# Keyless chuck for hand drills

## Who needs it and why
Owners and repairers of mains and cordless hand drills up to 550 W need a cheap replacement keyless drill chuck. Many of these drills have no spindle lock, so the user must be able to tighten it with two bare hands.

## What it must do
- Grip round and hexagon shanks from 0.8 to 10 mm.
- Tightened by hand at 8 N m, hold a plain 10 mm steel shank against at least 6 N m.
- Stay tight in rotary drilling. Hammer drilling is not required.
- Go from fully open to fully closed in at most 13 turns.
- Survive 8 N m of hand torque in both directions, at both ends of travel and against a stuck tool.

## What it must fit
- Spindle: 3/8-24 UNF male thread, right-hand, up to 14 mm long, with a flat shoulder behind it. At least 12 mm of full thread in the chuck.
- Some drills add a left-hand M5 or M6 x 22 screw, put in from the front. Its head is up to 9.3 mm across.
- The chuck must pass through the 43 mm clamping ring of a drill stand.
- A standard spanner must fit it for mounting and removal.

## Limits
- Length: at most 70 mm at any setting, for work between joists.
- Mass: at most 220 g.
- Surroundings: damp hands, wood and masonry dust. The front rubs on masonry when the drill is tilted into a corner.

## Business
- 200,000 a year.
- Works cost: at most EUR 4.50, assembled.
- The maker is a precision metal and plastics shop. It has no equipment to fracture-split hardened rings, and its lathes cannot change diameter within a threading pass.

---

## Two hands and no spindle lock

The spindle may turn freely, so the chuck must give one hand something to hold and the other something to turn. One sleeve would need a lock in the drill. I use two: a rear sleeve fast on the body and a front sleeve that drives the grip.

Collets would run true, but each covers only a small range, so 0.8 to 10 mm would need a set. Three jaws at 120 degrees cover the range and seat on alternate flats of a hexagon shank. They slide in slanted bores that converge toward the nose, and a nut with a conical thread drives all three.

## How far the jaws lean

The lands close to 0.6 mm, so a 0.8 mm drill is still gripped, and open to 10.35 mm. That is 4.87 mm of radial movement per jaw.

At 12 degrees of lean this takes 23 mm of axial stroke. At 16 degrees it takes 17 mm. Each extra millimetre of stroke also lengthens the toothed part of the jaw, so the 12 degree chuck would be about 74 mm long when closed, over the 70 mm limit. A steeper lean shortens the stroke, but weakens the wedge and throws the tails outward. I take 16 degrees, with jaws of 5.95 x 41 mm in 6 mm bores.

## Getting the tails through a 43 mm ring

With the jaws open, their tails reach a radius of 18.95 mm. Add 0.3 mm of clearance, a 2.4 mm wall and 0.6 mm grip grooves, and the rear sleeve becomes 44.5 mm across. It would not pass the drill stand.

So the wall is hollowed only where a tail can come, down to about 1.3 mm under a groove, and the sleeve is 42.6 mm across. Six hollows, one at each of six keys, let it go on any way round.

## Turning 8 N m into grip

A 1.5 mm lead gives 17 / 1.5 = 11.3 turns. A 1.25 mm lead would need 13.6, over the limit. A 2 mm lead would put fewer ridges into the nut's 4.6 mm of thread, which now holds about three.

With friction of 0.12 and a 60 degree thread at 10.9 mm radius, the axial force is 8,000 / (10.9 x 0.161 + 0.08), or about 4.35 kN, where 0.08 mm allows for rolling friction. Each jaw takes 1.45 kN and presses the shank with 1.45 x (1/tan 22.8° + tan 30°) = 4.3 kN. At 0.15 friction on a 10 mm shank, the grip is 3 x 4.3 x 0.15 x 5 = 9.7 N m.

That depends on a rolling thrust bearing. A plain washer at 15.9 mm radius puts 0.12 x 15.9 = 1.9 mm into the bracket in place of the 0.08. The force falls to about 2.2 kN and the grip to 4.8 N m, below the target. So 28 balls of 2.5 mm run between a hardened washer and a race in the nut.

The lead angle is atan(1.5 / (2π x 10.5)) = 1.3 degrees, against a friction angle above 6 degrees. The thread holds itself, so I leave out a ratchet and its cost.

## A nut that cannot be split

A nut in two halves could close round a groove in the body, and the body could then stay thick along the jaws. A hardened nut would have to be fracture-split, which this shop cannot do.

The nut is therefore one closed ring that passes over the nose. Its smallest bore is 19.8 mm, so the body ahead of it is 19.55 mm. The jaw bores break out of that diameter, and on a 10 mm shank the body backs only about 5 mm of each jaw ahead of the nut. This stays open: the clamping load falls on short lips, whose stress must first be settled, as the last section shows.

A retainer slips on ahead of the nut, against a 45 degree shoulder that stops it 0.1 mm short of the nut. A 1 mm snap ring holds it. Clamping force goes rearward into the body's flange and does not load the ring. Opening against a stuck jaw does: 8,000 / (10.9 x 0.161 + 0.12 x 12.1) = 2.5 kN.

## Where travel ends

Empty closing ends when the jaws' facets meet, which spares the narrow lands. Opening ends when a shoulder on each jaw lands on a countersink in the nut. The axial force stays between jaws and nut. The countersink is a turned cone, so it needs no clocking to the thread.

## Materials and processes at 200,000 a year

**Body.** 42CrMo4 bar bought at 30 HRC, turned, milled, drilled and reamed, then nickel plated against damp. Buying it hardened saves heat treatment and the grinding after it. The flange's back is a cone square to the jaw bores, so the drill starts square. A hexagon of 16.9 mm takes a 17 mm spanner.

**Jaws, nut and washer.** 100Cr6, hardened, then ground on the jaws' rods and lands, on both races and on the crests of the nut's thread. The jaws keep a full-round tail, which supports them in the centreless grinder. The lathes cannot change diameter within a threading pass, so the nut's conical thread has to be milled as a chain of short steps. At 50 a turn, each changes the radius by 0.0086 mm and leaves about 0.005 mm on the flank.

**Retainer.** Turned C45. It sees no rolling contact, so it stays unhardened.

**Sleeves.** Moulded PA6-GF30, with grip grooves, keys and catches formed in the shot. The rear sleeve holds about 7.5 cm³. In steel it would add some 49 g and take the chuck past 220 g, and it would need machining that would strain the cost target.

**Nose cap.** Bare nylon would wear on masonry, so the front sleeve is moulded into a drawn cap of 0.6 mm steel, polished and blackened.

**Cage.** Moulded acetal with lips that hold the balls. Without it, someone would lay 28 loose balls in every chuck.

**Snap ring.** Stamped from spring strip. The balls are bought.

## Putting it together

1. Slip the washer onto the body.
2. Grease the jaws and push them in from behind, in order. Each has its teeth offset by a third of a lead.
3. Lay the greased cage of balls on the washer.
4. Pass the nut over the nose and screw it onto the teeth. Check that the tips stand level.
5. Add the retainer, the front sleeve with its cap, and the snap ring.
6. Push the rear sleeve on until its six catches drop into the body's waist.
7. Test travel, run-out and grip.

## Check against the brief

- **Capacity 0.8 to 10 mm:** met for round shanks: 0.6 to 10.35 mm, and still over 10.1 mm with all play taken inward. Missed for the largest hexagons: their corners must enter the 10.5 mm tool bore, which limits them to 9 mm across flats. Before release the bore must be widened to clear the 11.55 mm corners of a 10 mm hexagon, and the thinner webs between the jaw bores checked for stress at 8 N m, together with the bores' lips, which are near their limit already. The model still has the 10.5 mm bore.
- **Grip of 6 N m:** to be tested; 9.7 N m by the sum above.
- **Stays tight:** to be tested; the 1.3 degree lead angle is well inside friction.
- **13 turns:** met, 11.3.
- **Spindle thread:** met, about 13.5 mm of full thread against 12, reaching 14.8 mm deep for a 14 mm spindle. **Screw:** met, a 6.4 mm passage and a 9.5 mm seat for a 9.3 mm head.
- **43 mm ring:** met, 42.6 mm.
- **Length:** met, 61.9 mm closed and 55 mm open, against 70.
- **Mass:** met, 184 g against 220.
- **Spanner:** met, 17 mm on the 16.9 mm hexagon.
- **8 N m in both directions:** to be tested. I estimate 665 MPa at the lip of the jaw bore on a 10 mm shank, which leaves the 30 HRC body little reserve, and 540 MPa at the opening stop. Fresh grease can bring friction under 0.12 and raise both, so the lip must be recalculated at the lowest friction; if it yields, the body needs harder steel. The empty closed end has no figure yet and must be worked out too. The snap ring should dish at about 5 kN, twice its load.
- **Dust, damp and rubbing:** to be tested. Narrow gaps keep out coarse dust only; there are no seals.
- **Cost:** not costed; the pieces and their assembly have still to be priced against EUR 4.50. Pre-hardened bar, moulded sleeves, the caged balls and the absence of a ratchet serve it.

Other weak spots: the races have little reserve if a user tightens with the motor, so their stress at the drills' stall torque is still to be calculated. The lands are not ground in the assembled chuck, so run-out rests on the matched jaws. The jaws' facets and teeth interrupt the grinding cut, and steady grinding is still to be proved. The rear sleeve's mould has blades that shut at only 0.8 degrees and will need upkeep. The cage's gate lies about 0.25 mm from the front sleeve and may brush it; the cage needs a recess for it, which the model lacks.

design.py (build123d, millimetres) builds the pieces and their assembly, and ends with product, the parts list, where each made piece names the folder of its shop programs. Its other words: bodies: what moves as one, the first standing still; joins: how the copies of a body hold; joints: a tree, each at 0 in the pose drawn; holds_by: the pair that keeps a setting, or hand, or load; stops: copies that meet at the end of a range; couples: gears, screws, belts and cables; order: each copy with the way it comes from, and how far; show: about six seconds of the product at work; stands: false if it is held, hung or bolted down; mounted: what a wall, door or bench holds; part_of: the larger machine; yearly: how many are made in a year; spec: the ratings, loads, sizes and flows of such a product; lead: screwed in along its way.

FILE: design.py
"""Two-sleeve keyless drill chuck, 0.8 to 10 mm. Heights run along the chuck's axis from the body's rear face."""
from math import atan, cos, degrees, pi, radians, sin, tan

from build123d import *


# Jaws, drawn closed
LEAN = 16
APEX_Z = 61.2  # where the three jaws' axes meet
JAW_ANGLES = (0, 120, 240)
JAW_BORE, JAW_BORE_L = 6, 46
JAW_D = JAW_BORE - 0.05
JAW_L = 41  # behind the last groove the tail stays full round, and carries the jaw in the centreless grinder
JAW_CHAMFER = 0.6
LAND_R = 0.3  # the lands close to 0.6 mm, so that 0.8 is still gripped
SLOPE = tan(radians(LEAN))

# Conical right-hand thread of nut and jaws; depths are radial, from the crests of the jaws' teeth
LEAD, FLANK = 1.5, 30
STROKE = 17  # opens the lands to 10.35 mm, or 10.15 with all play taken up
RECESS = 0.8  # the crests lie this far under the jaw's back, which leaves a shoulder ahead of them: the opening stop
TEETH, TOOTH_DEPTH, TOOTH_ARC, FIRST_TOOTH = 15, 1.05, 9.5, 0.12
NUT_CREST, NUT_ROOT, NUT_ROOT_W = 0.7, 0.15, 0.25
ROOT_OFFSET = 0.58  # leads from a ridge of the nut back to its root: over a half, on the cone
LEAD_ANGLE = degrees(atan(LEAD / (2 * pi * (TOOTH_ARC + 1))))
FLANK_SLOPE = tan(radians(FLANK))

# Thrust bearing: the balls run between a hollow race on the washer and one in the nut
BALLS, BALL_D, BALL_R, BALL_Z = 28, 2.5, 15.9, 26.3
RACE_R, RACE_SPAN, CONTACT = 1.35, 45, 20  # angles from the axis
WASHER_Z, WASHER_D, WASHER_BORE = 23.7, 34, 28.7
CAGE_T, CAGE_W, POCKET_D = 1.4, 4, 2.7
POCKET_MOUTH, POCKET_LIP = 2.35, 0.4  # each ball snaps in past two lips on one face, against two on the other

# Nut
NUT_D, NUT_TOP, NUT_CHAMFER = 35, 33, 1
STOP_RIM = 0.15  # the countersink on which the jaws' shoulders land reaches this far beyond their backs
SLOTS, SLOT_ANGLE, SLOT_W, SLOT_DEPTH, SLOT_R = 8, 22.5, 3.4, 3.2, 14.4

# Nut retainer: slipped on between the body's shoulder and the snap ring; the front sleeve turns on its collar
RETAINER_Z, RETAINER_KNEE, RETAINER_TOP = NUT_TOP + 0.1, 41, 45.3
RETAINER_BORE, RETAINER_D, RETAINER_TOP_D, RETAINER_GAP = 19.6, 25.4, 23, 0.3
COLLAR_BORE, COLLAR_D = 18.9, 20.3

# Body
LENGTH = 55
NOSE_D, FACE_D, NOSE_CHAMFER = 18.8, 16.2, 1.5
HEX_AF, HEX_Z, HEX_FILLET = 16.9, 50.2, 1  # for a 17 mm spanner
TOOL_BORE, MOUTH = 10.5, 0.4
TOOL_BORE_Z = 32.6
MOUNT_D, MOUNT_PITCH, MOUNT_L = 9.525, 25.4 / 24, 18  # 3/8-24 UNF-2B spindle thread: full to 14.8 deep, then the tap's lead
RELIEF_D, RELIEF_L = 9.8, 1.2  # clears the run-out of the spindle's thread
TAP_DRILL, TAP_DRILL_L = 8.5, 20
PASSAGE_D, SCREW_SEAT_D, SCREW_SEAT_Z = 6.4, 9.5, 25  # for the drill's left-hand chuck screw, M5 or M6 x 22 with a head up to 9.3 across
SHANK_D = 16  # seat of the rear sleeve
SPLINES, SPLINE_D, SPLINE_L = 6, 3, 7  # half-round keyways, which take the hand's torque from the rear sleeve
WAIST_D, WAIST_Z = 15.1, 14.9  # the rear sleeve's catches drop in here
FLANGE_D, FLANGE_Z = 32.5, 17.3  # its back is a cone, square to the jaw bores
FLANGE_RIM_Z = FLANGE_Z + (FLANGE_D - SHANK_D) / 2 * SLOPE
SPIGOT_D, SPIGOT_TOP = WASHER_BORE - 0.06, 25.3  # slip fit
SEAT_D, SEAT_TOP = RETAINER_BORE - 0.05, 44.2  # slip fit; it ends in the retainer's 45 degree shoulder
NECK_D, NECK_Z, NECK_L = 17.2, 36.5, 3.5  # gives the jaw bores a blunt edge where they come out
EDGE = 0.3

# Snap ring
RING_Z, RING_T, RING_D = 48, 1, 21.7
GROOVE_D, GROOVE_W = 18, RING_T + 0.1
RING_BORE = GROOVE_D - 0.1  # free size: it grips the groove's floor
RING_GAP = 3  # a round notch, whose hollow ends take the tips of ring pliers

# Cap
CAP_R, CAP_HOLE = 17.7, 23.2
CAP_T = 0.6
CAP_KNEE, CAP_RIM, CAP_DISH = (17.55, 43.7), (13.9, 50), (10, 48.9)  # (r, z); the rim rolls inward to the opening
CAP_TOP = CAP_RIM[1]
CAP_KNEE_FILLET, CAP_RIM_FILLET = 3, 1.8
CAP_Z, CAP_FLARE, CAP_FLARE_ANGLE = 37.6, 1.5, 40  # the flared edge anchors it in the sleeve
DRAW_Z = CAP_Z - 3  # the drawn cup's edge before trimming

# Sleeves; pairs are (r, z)
FLUTES, FLUTE_DEPTH, FLUTE_W = 72, 0.6, 1.5
REAR_R, REAR_Z, REAR_TOP, REAR_FLUTE_TOP = 21.3, 0.3, 16.6, 14
REAR_DRAFT, REAR_ROUND, RIM_ROUND = 0.8, 0.9, 0.4
WALL, HUB_BORE = 2.4, SHANK_D - 0.04  # snug on the shank
KEY_LEAD = 0.6  # lead-in at the ends of both sleeves' keys
CATCH_W, CATCH_ROOT, CATCH_TIP = 3.5, 1.35, 1  # six fingers ahead of the hub, between its keys
BARB, BARB_Z, BARB_L = 0.4, WAIST_Z + 0.1, 1.4
HOLLOW_R, HOLLOW_Z, HOLLOW_D = 19.25, 4, 8  # room in the rear sleeve's wall for the open jaws' tails, one at each key
BAND_R, BAND_Z = 20.4, 17.1
BEAD_R, BEAD_Z, BEAD_TOP, BEAD_BLEND = 20.9, 21.5, 22.4, 0.8
GRIP_START, GRIP_END = (20.65, 23.2), (20.2, 33)
FRONT_R, FRONT_TOP = 18.3, 39.6
LIP_R, LIP_Z, FRONT_BORE_R = 19.6, 15.2, 18.5  # the lip laps into the rear sleeve
KEY_W, KEY_Z = SLOT_W - 0.3, NUT_TOP - SLOT_DEPTH + 0.4
PLAY = 0.15  # of the front sleeve, on the collar and at each end
HUB_Z, HUB_TOP = RETAINER_TOP + PLAY, RING_Z - PLAY
ROOM = [(FRONT_BORE_R, LIP_Z), (17.95, 34.5), (15.1, 37.8), (14.8, 42), (12.6, HUB_Z)]
INNER_ROUND = 1

ROLL = 228
JAW_PLACE = Pos(0, 0, APEX_Z) * Rot(0, -LEAN, 0)


def back_r(z):
    """Radius of the cone that the jaws' backs lie on."""
    return (APEX_Z - z) * SLOPE + JAW_D / 2 / cos(radians(LEAN))


def stop_cone(depth):
    """(r, z) on the nut's countersink, at a depth under the jaws' backs."""
    z = NUT_TOP - (depth + STOP_RIM) * FLANK_SLOPE / (1 + SLOPE * FLANK_SLOPE)
    return back_r(z) - depth, z


def tooth_root(leads):
    """(r, z) of a groove so many leads behind the one whose front flank is the jaws' shoulder."""
    z = stop_cone(RECESS + TOOTH_DEPTH)[1] + STROKE - leads * LEAD
    return back_r(z) - RECESS - TOOTH_DEPTH, z


def tooth_roots(k):
    """The grooves of jaw k, from tip to tail; each jaw is a third of a lead ahead of the last."""
    return [tooth_root(FIRST_TOOTH + (JAW_ANGLES[-1] - JAW_ANGLES[k]) / 360 + i) for i in range(TEETH)]


def race(side, radius=RACE_R):
    """Centre, pole and lip of a race's arc, each (r, z); side is -1 for the washer and 1 for the nut."""
    toward = lambda angle: Vector(sin(radians(angle)), cos(radians(angle))) * side
    centre = Vector(BALL_R, BALL_Z) - toward(CONTACT) * (RACE_R - BALL_D / 2)
    return [(p.X, p.Y) for p in (centre, centre + toward(0) * radius, centre + toward(RACE_SPAN) * radius)]


def body_rear_outline():
    r = SHANK_D / 2
    return [(r - 0.5, 0), (r, 0.5), (r, FLANGE_Z), (FLANGE_D / 2, FLANGE_RIM_Z)]


def body_front_outline():
    flange, spigot, seat, nose = FLANGE_D / 2, SPIGOT_D / 2, SEAT_D / 2, NOSE_D / 2
    return [(flange, WASHER_Z - EDGE), (flange - EDGE, WASHER_Z), (spigot, WASHER_Z), (spigot, SPIGOT_TOP - EDGE), (spigot - EDGE / 2, SPIGOT_TOP),
            (seat, SPIGOT_TOP), (seat, SEAT_TOP), (nose, SEAT_TOP + seat - nose), (nose, LENGTH - NOSE_CHAMFER), (FACE_D / 2, LENGTH)]


def make_body():
    point = tan(radians(31))  # a drill's point
    bore, seat, passage, core, mount, relief = (d / 2 for d in (TOOL_BORE, SCREW_SEAT_D, PASSAGE_D, TAP_DRILL, MOUNT_D, RELIEF_D))
    inside = [(bore + MOUTH, LENGTH), (bore, LENGTH - MOUTH), (bore, TOOL_BORE_Z), (seat, TOOL_BORE_Z - (bore - seat) * point),
              (seat, SCREW_SEAT_Z), (passage, SCREW_SEAT_Z - (seat - passage) * point),
              (passage, TAP_DRILL_L + (core - passage) * point), (core, TAP_DRILL_L), (core, MOUNT_L), (mount, MOUNT_L),
              (mount, RELIEF_L + (relief - mount) * point), (relief, RELIEF_L), (relief, EDGE), (relief + EDGE, 0)]
    with BuildPart() as body:
        with BuildSketch(Plane.XZ):
            Polygon(*body_rear_outline(), *body_front_outline(), *inside, align=None)
            for d, z, width in ((GROOVE_D, RING_Z, GROOVE_W), (NECK_D, NECK_Z, NECK_L), (WAIST_D, WAIST_Z, FLANGE_Z - WAIST_Z)):
                with Locations((d / 2, z)):
                    Rectangle(2, width, align=Align.MIN, mode=Mode.SUBTRACT)
        revolve(axis=Axis.Z)
        with BuildPart(mode=Mode.PRIVATE) as flat:
            with BuildSketch(Plane.XZ):
                with Locations((HEX_AF / 2, HEX_Z)):
                    RectangleRounded(4, 8, HEX_FILLET, align=Align.MIN)
            extrude(amount=NOSE_D / 3, both=True)
        for angle in range(0, 360, 60):
            add(flat.part, rotation=(0, 0, angle), mode=Mode.SUBTRACT)
        with BuildSketch():
            with PolarLocations(SHANK_D / 2, SPLINES):
                Circle(SPLINE_D / 2)
        extrude(amount=SPLINE_L, mode=Mode.SUBTRACT)
        with Locations(*[Rot(0, 0, angle) * JAW_PLACE for angle in JAW_ANGLES]):
            Cylinder(JAW_BORE / 2, JAW_BORE_L, align=(Align.CENTER, Align.CENTER, Align.MAX), mode=Mode.SUBTRACT)
    return body.part


def make_jaw(k):
    """About its own axis, with the tip at the origin and the teeth toward +X."""
    chuck, (stop_r, stop_z), deep = JAW_PLACE.inverse(), tooth_root(0), 2 * RECESS + TOOTH_DEPTH
    first, last = ((chuck * Pos(r, 0, z)).position.Z for r, z in (tooth_root(0), tooth_roots(k)[-1]))
    crest, arc = JAW_D / 2 - RECESS * cos(radians(LEAN)), (TOOTH_ARC + TOOTH_DEPTH) / cos(radians(LEAN))
    with BuildPart(mode=Mode.PRIVATE) as groove:
        with BuildSketch(Plane.XZ):
            Polygon((TOOTH_ARC, 0), *[(TOOTH_ARC + deep, side * deep * FLANK_SLOPE) for side in (-1, 1)], align=None)
        revolve(axis=Axis.Z, revolution_arc=50)
    cutter = Pos(-TOOTH_ARC, 0, 0) * Rot(0, 0, -25) * groove.part
    with BuildPart() as jaw:
        Cylinder(JAW_D / 2, JAW_L, align=(Align.CENTER, Align.CENTER, Align.MAX))
        chamfer(jaw.edges().sort_by(Axis.Z)[-1], JAW_CHAMFER)
        chamfer(jaw.edges().sort_by(Axis.Z)[0], EDGE)
        with BuildSketch(Plane(chuck)):  # two facets at 120 degrees and the gripping land
            Polygon(*[(r, side * r * tan(radians(60))) for r, side in ((LAND_R, 1), (LAND_R, -1), (16, -1), (16, 1))], align=None)
        extrude(amount=APEX_Z + 2, mode=Mode.INTERSECT)
        add(chuck * Pos(stop_r, 0, stop_z) * cutter, mode=Mode.SUBTRACT)  # the shoulder, alike on all three jaws
        with BuildSketch(Plane.XY.offset(first)):  # the crests, from the shoulder to the last groove
            Circle(JAW_D)
            with Locations((crest - arc, 0)):
                Circle(arc, mode=Mode.SUBTRACT)
        extrude(amount=last - first, mode=Mode.SUBTRACT)
        for r, z in tooth_roots(k):
            add(chuck * Pos(r, 0, z) * Rot(LEAD_ANGLE, 0, 0) * cutter, mode=Mode.SUBTRACT)
    return jaw.part


def nut_root(turn):
    """(r, z) of the root of the nut's thread toward +X; turn 0 is about the middle of the nut."""
    z = tooth_roots(0)[int(STROKE / LEAD)][1] + LEAD * (turn - ROOT_OFFSET)
    return back_r(z) - RECESS + NUT_ROOT, z


def make_nut():
    """In one piece: its bore passes over the body's nose, and it is screwed onto the jaws."""
    _, pole, lip = race(1)
    with BuildPart() as nut:
        with BuildSketch(Plane.XZ):
            with BuildLine():
                Polyline(lip, (NUT_D / 2, lip[1]), (NUT_D / 2, NUT_TOP - NUT_CHAMFER), (NUT_D / 2 - NUT_CHAMFER, NUT_TOP),
                         stop_cone(-STOP_RIM), stop_cone(RECESS + NUT_CREST), (back_r(pole[1]) - RECESS - NUT_CREST, pole[1]), pole)
                RadiusArc(pole, lip, RACE_R)
            make_face()
        revolve(axis=Axis.Z)
        with BuildLine() as path:
            for r, z in map(nut_root, range(-3, 3)):
                Helix(LEAD / cos(radians(LEAN)), LEAD, r, (0, 0, z), cone_angle=-LEAN)
        with BuildSketch(Plane.XZ):
            with Locations(nut_root(-3)):
                Polygon(*[(-depth, side * (NUT_ROOT_W / 2 + depth * FLANK_SLOPE)) for depth, side in ((0, -1), (0, 1), (1.15, 1), (0.8, -1))], align=None)
        sweep(path=path.wire(), is_frenet=True, mode=Mode.SUBTRACT)
        with BuildSketch(Plane.XY.offset(NUT_TOP)):
            with PolarLocations(SLOT_R + 3, SLOTS, SLOT_ANGLE):
                SlotCenterToCenter(6, SLOT_W)
        extrude(amount=-SLOT_DEPTH, mode=Mode.SUBTRACT)
    return nut.part


def retainer_inside():
    """From the nut forward: a cone that clears the jaws' backs, the slip fit, the shoulder and the collar's bore."""
    mouth, bore, collar = back_r(RETAINER_Z) + RETAINER_GAP, RETAINER_BORE / 2, COLLAR_BORE / 2
    return [(mouth, RETAINER_Z), (bore, RETAINER_Z + (mouth - bore) / SLOPE), *[(r, SEAT_TOP + SEAT_D / 2 - r) for r in (bore, collar)], (collar, RING_Z)]


def retainer_outside():
    """From the snap ring back."""
    return [(COLLAR_D / 2, RING_Z), (COLLAR_D / 2, RETAINER_TOP), (RETAINER_TOP_D / 2, RETAINER_TOP), (RETAINER_D / 2, RETAINER_KNEE)]


def make_retainer():
    with BuildPart() as retainer:
        with BuildSketch(Plane.XZ):
            Polygon(*retainer_inside(), *retainer_outside(), (RETAINER_D / 2, RETAINER_Z), align=None)
        revolve(axis=Axis.Z)
    return retainer.part


def make_washer():
    (_, pole, lip), bore = race(-1), WASHER_BORE / 2
    with BuildPart() as washer:
        with BuildSketch(Plane.XZ):
            with BuildLine():
                Polyline(lip, (bore, lip[1]), (bore, WASHER_Z + EDGE), (bore + EDGE, WASHER_Z), (WASHER_D / 2, WASHER_Z), (WASHER_D / 2, pole[1]), pole)
                RadiusArc(pole, lip, RACE_R)
            make_face()
        revolve(axis=Axis.Z)
    return washer.part


def pocket_quarters(side):
    """Two opposite quarters of a ball's pocket, with their lips on the front (1) or the rear face (-1), and open to the other."""
    face = side * CAGE_T / 2
    with BuildPart(mode=Mode.PRIVATE) as quarter:
        with BuildSketch(Plane.XZ):
            Polygon((0, -face), (POCKET_D / 2, -face), (POCKET_D / 2, face - side * POCKET_LIP), (POCKET_MOUTH / 2, face), (0, face), align=None)
        revolve(axis=Axis.Z, revolution_arc=90)
    return [Rot(0, 0, angle - 45 * side) * quarter.part for angle in (0, 180)]


def make_cage():
    with BuildPart(mode=Mode.PRIVATE) as pocket:
        add([*pocket_quarters(1), *pocket_quarters(-1)])
    with BuildPart() as cage:
        with BuildSketch():
            Circle(BALL_R + CAGE_W / 2)
            Circle(BALL_R - CAGE_W / 2, mode=Mode.SUBTRACT)
        extrude(amount=CAGE_T / 2, both=True)
        with PolarLocations(BALL_R, BALLS):
            add(pocket.part, mode=Mode.SUBTRACT)
    return cage.part


def make_ball():
    with BuildPart() as ball:
        Sphere(BALL_D / 2)
    return ball.part


def make_snap_ring():
    with BuildPart() as ring:
        with BuildSketch():
            Circle(RING_D / 2)
            Circle(RING_BORE / 2, mode=Mode.SUBTRACT)
            with Locations((-(RING_D + RING_BORE) / 4, 0)):
                Circle(RING_GAP / 2, mode=Mode.SUBTRACT)
        extrude(amount=RING_T)
    return ring.part


def cap_section(inset):
    """Half the section of all that lies within the cap's outer face, moved in by inset."""
    flare_z = CAP_Z + CAP_FLARE * sin(radians(CAP_FLARE_ANGLE))
    foot = CAP_R + (flare_z - DRAW_Z) * tan(radians(CAP_FLARE_ANGLE))
    with BuildSketch(mode=Mode.PRIVATE) as section:
        with BuildLine():
            Polyline((-2, DRAW_Z - 2), (foot, DRAW_Z - 2), (foot, DRAW_Z), (CAP_R, flare_z), CAP_KNEE, CAP_RIM, CAP_DISH, (-2, CAP_DISH[1]), close=True)
        make_face()
        for corner, radius in (((CAP_R, flare_z), CAP_FLARE), (CAP_KNEE, CAP_KNEE_FILLET), (CAP_RIM, CAP_RIM_FILLET), (CAP_DISH, CAP_RIM_FILLET)):
            fillet(section.vertices().sort_by_distance(corner)[0], radius)
        if inset:
            offset(amount=-inset)
        split(bisect_by=Plane.YZ)
    return section.sketch


def make_cap(edge_z=CAP_Z):
    with BuildPart() as cap:
        with BuildSketch(Plane.XZ):
            add(cap_section(0))
            add(cap_section(CAP_T), mode=Mode.SUBTRACT)
            with Locations((CAP_HOLE / 2, edge_z)):
                Rectangle(CAP_R, CAP_TOP, align=Align.MIN, mode=Mode.INTERSECT)
        revolve(axis=Axis.Z)
    return cap.part


def flute(start, end):
    """One groove between two rounded ribs; its floor runs from start to end, each (r, z)."""
    a, b = Vector(start[0], 0, start[1]), Vector(end[0], 0, end[1])
    top, half = FLUTE_DEPTH + 0.1, FLUTE_W / 2
    with BuildPart(mode=Mode.PRIVATE) as groove:
        with BuildSketch(Plane(a)):
            with BuildLine():
                floor = ThreePointArc((FLUTE_DEPTH / 4, -half / 3), (0, 0), (FLUTE_DEPTH / 4, half / 3))
                flank = RadiusArc(floor @ 1, (top, half), -1.3)
                mirror(flank, Plane.XZ)
                Polyline((top, half), (top + 0.4, half + 0.05), (top + 0.4, -half - 0.05), (top, -half))
            make_face()
        extrude(amount=(b - a).length, dir=(b - a).normalized())
    return groove.part


def catch_bars():
    """Drafted bars across the axis, as wide as the rear sleeve's catches."""
    with BuildPart(mode=Mode.PRIVATE) as bars:
        with BuildSketch(Plane.XY.offset(REAR_Z)):
            with PolarLocations(0, SPLINES // 2, 180 / SPLINES):
                Rectangle(SHANK_D + 2 * WALL, CATCH_W + 0.3)
        extrude(amount=BARB_Z + BARB_L, taper=0.8)
    return bars.part


def catch_windows(beyond=0):
    """The drafted room behind the barbs, out through the hub."""
    with BuildPart(mode=Mode.PRIVATE) as windows:
        Cone(SHANK_D / 2 + 0.2 + beyond, SHANK_D / 2 + 0.03 + beyond, BARB_Z, align=(Align.CENTER, Align.CENTER, Align.MIN))
        add(catch_bars(), mode=Mode.INTERSECT)
    return windows.part


def make_rear_sleeve():
    """A fluted cup with room for the jaws' tails, keyed to the body and snapped onto it; the small offsets in its section are draft."""
    hub, floor_z, tip = HUB_BORE / 2, REAR_Z + WALL, BARB_Z + BARB_L
    band = REAR_R - 0.03
    foot = band - (REAR_FLUTE_TOP - REAR_Z) * tan(radians(REAR_DRAFT))
    rebate, rebate_z, inner = LIP_R + 0.3, LIP_Z - 0.5, REAR_R - FLUTE_DEPTH - WALL
    with BuildPart(mode=Mode.PRIVATE) as catches:
        with BuildSketch(Plane.XZ):
            Polygon((hub, SPLINE_L), (hub + CATCH_ROOT + 0.4, SPLINE_L), (hub + CATCH_ROOT, SPLINE_L + 0.6), (hub + CATCH_TIP, tip), (hub + 0.1, tip),
                    (hub - BARB, BARB_Z + 0.4), (hub - BARB, BARB_Z), (hub, BARB_Z), align=None)
        revolve(axis=Axis.Z)
        add(catch_bars(), mode=Mode.INTERSECT)
    with BuildPart(mode=Mode.PRIVATE) as hollow:
        with Locations((0, 0, HOLLOW_Z)):
            Cone(HOLLOW_D / 2, HOLLOW_D / 2 + 0.15, REAR_TOP - HOLLOW_Z, align=(Align.CENTER, Align.CENTER, Align.MIN))
        fillet(hollow.edges().sort_by(Axis.Z)[0], INNER_ROUND)
    with BuildPart() as sleeve:
        with BuildSketch(Plane.XZ) as section:
            Polygon((hub, REAR_Z), (foot, REAR_Z), (band, REAR_FLUTE_TOP), (REAR_R, REAR_TOP), (rebate + 0.05, REAR_TOP), (rebate, rebate_z),
                    (inner + 0.3, rebate_z), (inner, floor_z), (hub + WALL, floor_z), (hub + WALL - 0.1, SPLINE_L), (hub + 0.07, SPLINE_L), align=None)
            for corner, radius in (((foot, REAR_Z), REAR_ROUND), ((REAR_R, REAR_TOP), RIM_ROUND), ((rebate, rebate_z), RIM_ROUND),
                                   ((inner, floor_z), INNER_ROUND), ((hub + WALL, floor_z), INNER_ROUND)):
                fillet(section.vertices().sort_by_distance(corner)[0], radius)
        revolve(axis=Axis.Z)
        with BuildSketch(Plane.XY.offset(REAR_Z)):
            with PolarLocations(SHANK_D / 2, SPLINES):
                Circle(SPLINE_D / 2)
        keys = extrude(amount=SPLINE_L - KEY_LEAD - REAR_Z, taper=0.55, mode=Mode.PRIVATE)
        add(keys)
        extrude(keys.faces().group_by(Axis.Z)[-1], KEY_LEAD, taper=30)  # the keys' ends find the keyways and land on their floors
        add(catches.part)
        add(catch_windows(), mode=Mode.SUBTRACT)
        with PolarLocations(HOLLOW_R - HOLLOW_D / 2, SPLINES):
            add(hollow.part, mode=Mode.SUBTRACT)
        with PolarLocations(0, FLUTES):
            add(flute((band - FLUTE_DEPTH + 0.05, REAR_FLUTE_TOP), (foot - FLUTE_DEPTH - 0.05, 0)), mode=Mode.SUBTRACT)
    return sleeve.part

def make_front_sleeve():
    """Moulded into the cap; turns on the retainer's collar, behind the snap ring."""
    hub, recess = COLLAR_D / 2 + PLAY, CAP_HOLE / 2 - 0.1
    with BuildPart(mode=Mode.PRIVATE) as key:  # drives the nut and runs up into the wall
        with BuildSketch(Plane.XY.offset(KEY_Z)):
            with Locations((SLOT_R, 0)):
                Rectangle(BAND_R - SLOT_R, KEY_W, align=(Align.MIN, Align.CENTER))
        extrude(amount=HUB_Z - KEY_Z, taper=-0.6)
        chamfer(key.edges().group_by(Axis.Z)[0].filter_by(Axis.X), KEY_LEAD)
        with BuildSketch(Plane.XZ):
            Polygon((0, LIP_Z), *[(r + 0.8, z) for r, z in ROOM], (0, HUB_Z), align=None)
        revolve(axis=Axis.Z, mode=Mode.INTERSECT)
    with BuildPart() as sleeve:
        with BuildSketch(Plane.XZ) as section:
            with BuildLine():
                Polyline((FRONT_R, FRONT_TOP), (0, FRONT_TOP), (0, LIP_Z), (LIP_R - 0.05, LIP_Z), (LIP_R, BAND_Z), (BAND_R - 0.1, BAND_Z),
                         (BAND_R, BEAD_Z - 0.5), (BEAD_R - 0.05, BEAD_Z), (BEAD_R, BEAD_TOP), GRIP_START)
                grip = Line(GRIP_START, GRIP_END)
                TangentArc(GRIP_END, (FRONT_R, FRONT_TOP), tangent=grip % 1)
            make_face()
            for corner, radius in (((FRONT_R, FRONT_TOP), RIM_ROUND), ((BAND_R, BEAD_Z - 0.5), BEAD_BLEND), ((BEAD_R - 0.05, BEAD_Z), BEAD_BLEND)):
                fillet(section.vertices().sort_by_distance(corner)[0], radius)
            add(cap_section(CAP_T) & Pos(0, FRONT_TOP - 1) * Rectangle(CAP_R, CAP_TOP, align=Align.MIN, mode=Mode.PRIVATE))  # lines the cap
            Polygon((0, LIP_Z), *ROOM, (hub, HUB_Z), (hub + 0.05, HUB_TOP), (recess, HUB_TOP), (recess + 0.05, CAP_TOP), (0, CAP_TOP),
                    align=None, mode=Mode.SUBTRACT)
            for corner, radius in (((LIP_R, BAND_Z), RIM_ROUND), *[(corner, INNER_ROUND) for corner in ROOM[1:]]):
                fillet(section.vertices().sort_by_distance(corner)[0], radius)
        revolve(axis=Axis.Z)
        with PolarLocations(0, FLUTES):
            add(flute((BEAD_R - FLUTE_DEPTH - 0.1, BEAD_TOP), (GRIP_END[0] - FLUTE_DEPTH - 0.3, FRONT_TOP - 1)), mode=Mode.SUBTRACT)
        with PolarLocations(0, SLOTS, SLOT_ANGLE):
            add(key.part)
        add(make_cap(), mode=Mode.SUBTRACT)
    return sleeve.part


CHUCK = Pos(0, 0, REAR_R) * Rot(ROLL, 0, 0) * Rot(0, 90, 0)
JAWS = [CHUCK * Rot(0, 0, angle) * JAW_PLACE for angle in JAW_ANGLES]

if __name__ == "__main__":
    ball = make_ball()
    assembly = Compound(children=[
        CHUCK * make_body(),  # Body-1
        JAWS[0] * make_jaw(0),  # Jaw A-1
        JAWS[1] * make_jaw(1),  # Jaw B-1
        JAWS[2] * make_jaw(2),  # Jaw C-1
        CHUCK * make_washer(),  # Thrust washer-1
        CHUCK * Pos(0, 0, BALL_Z) * make_cage(),  # Ball cage-1
        *[CHUCK * Pos(0, 0, BALL_Z) * place * ball for place in PolarLocations(BALL_R, BALLS)],  # Ball
        CHUCK * make_nut(),  # Nut-1
        CHUCK * make_retainer(),  # Nut retainer-1
        CHUCK * make_front_sleeve(),  # Front sleeve-1
        CHUCK * make_cap(),  # Nose cap-1
        CHUCK * Pos(0, 0, RING_Z) * make_snap_ring(),  # Snap ring-1
        CHUCK * make_rear_sleeve(),  # Rear sleeve-1
    ])

OPEN = 360 * STROKE / LEAD
TRAVEL = STROKE / cos(radians(LEAN))
CENTRE, FORWARD, REARWARD = [0, 0, REAR_R], [1, 0, 0], [-1, 0, 0]
BACKWARD = {name: list(-Plane(place).z_dir) for name, place in zip("ABC", JAWS)}
BALL_NAMES = [f"Ball-{i + 1}" for i in range(BALLS)]

product = {
    "name": "Keyless drill chuck 0.8-10 mm, 3/8-24",
    "yearly": 200000,
    "pieces": {
        "Body": {"folder": "body", "material": "alloy steel 42CrMo4", "finish": "nickel"},
        **{f"Jaw {n}": {"folder": f"jaw_{n.lower()}", "material": "bearing steel 100Cr6", "finish": "steel"} for n in "ABC"},
        "Thrust washer": {"folder": "thrust_washer", "material": "bearing steel 100Cr6", "finish": "steel"},
        "Ball cage": {"folder": "ball_cage", "material": "acetal (POM)", "finish": "white plastic"},
        "Ball": {"bought": f"BALL {BALL_D}"},
        "Nut": {"folder": "nut", "material": "bearing steel 100Cr6", "finish": "steel"},
        "Nut retainer": {"folder": "nut_retainer", "material": "steel C45", "finish": "steel"},
        "Front sleeve": {"folder": "front_sleeve", "material": "PA6-GF30", "finish": "black plastic"},
        "Nose cap": {"folder": "nose_cap", "material": "steel DC01", "finish": "blackened steel"},
        "Snap ring": {"folder": "snap_ring", "material": "spring steel", "finish": "blackened steel"},
        "Rear sleeve": {"folder": "rear_sleeve", "material": "PA6-GF30", "finish": "black plastic"},
    },
    "bodies": {"body": ["Body-1"], "sleeve": ["Front sleeve-1", "Nose cap-1", "Nut-1"], "cage": ["Ball cage-1", *BALL_NAMES],
               **{f"jaw {n}": [f"Jaw {n}-1"] for n in "ABC"}},
    "joins": [["Rear sleeve-1", "Body-1", "snap"], ["Snap ring-1", "Body-1", "snap"], ["Front sleeve-1", "Nose cap-1", "overmould"],
              *[[name, "Ball cage-1", "snap"] for name in BALL_NAMES]],
    "joints": [
        {"name": "sleeve", "type": "hinge", "on": "body", "moves": "sleeve", "at": CENTRE, "axis": FORWARD, "range": [0, OPEN],
         "holds_by": ["Nut-1", "Jaw A-1"]},
        {"name": "cage", "type": "hinge", "on": "body", "moves": "cage", "at": CENTRE, "axis": FORWARD},
        *[{"name": f"jaw {n}", "type": "slide", "on": "body", "moves": f"jaw {n}", "at": [APEX_Z, 0, REAR_R], "axis": BACKWARD[n], "range": [0, TRAVEL]} for n in "ABC"],
    ],
    "couples": [{"follows": f"jaw {n}", "drive": "sleeve", "ratio": TRAVEL / OPEN, "between": [f"Jaw {n}-1", "Nut-1"]} for n in "ABC"],
    "stops": [{"joint": "jaw A", "at": 0, "between": ["Jaw A-1", "Jaw B-1"]},
              *[{"joint": "sleeve", "at": OPEN, "between": [f"Jaw {n}-1", "Nut-1"]} for n in "ABC"]],
    "order": [
        {"put": ["Body-1"]},
        {"put": ["Thrust washer-1"], "from": FORWARD, "travel": 35},
        *[{"put": [f"Jaw {n}-1"], "from": BACKWARD[n], "travel": 65} for n in "ABC"],
        {"group": "bearing", "steps": [{"put": ["Ball cage-1"]}, {"put": BALL_NAMES, "from": FORWARD, "travel": 4}]},
        {"put": ["@bearing"], "from": FORWARD, "travel": 40},
        {"put": ["Nut-1"], "path": [[3 * LEAD, 0, 0], [33, 0, 0]], "lead": LEAD, "at": CENTRE},
        {"put": ["Nut retainer-1"], "from": FORWARD, "travel": 32},
        # The sleeve is moulded into the cap, not pushed in
        {"group": "sleeve", "steps": [{"put": ["Nose cap-1"]}, {"put": ["Front sleeve-1"], "from": REARWARD, "travel": 15}]},
        {"put": ["@sleeve"], "from": FORWARD, "travel": 50},
        {"put": ["Snap ring-1"], "from": FORWARD, "travel": 16},
        {"put": ["Rear sleeve-1"], "from": REARWARD, "travel": 20},
    ],
    "show": [{"move": {"sleeve": OPEN, "cage": OPEN / 2}, "seconds": 3}, {"move": {"sleeve": 0, "cage": 0}, "seconds": 3}],
    "spec": {"size": [62, 42.6, 42.6], "grams": 184, "mates": [["Body-1", "3/8-24"]],
             "work": [{"drive": "sleeve", "by": "hand", "out": "jaw A", "travel": 17.6, "newtons": 1000}],
             "loads": [{"joint": "sleeve", "newton_metres": 8}]},
    "stands": False, "mounted": ["Body-1"], "part_of": "hand drill",
}
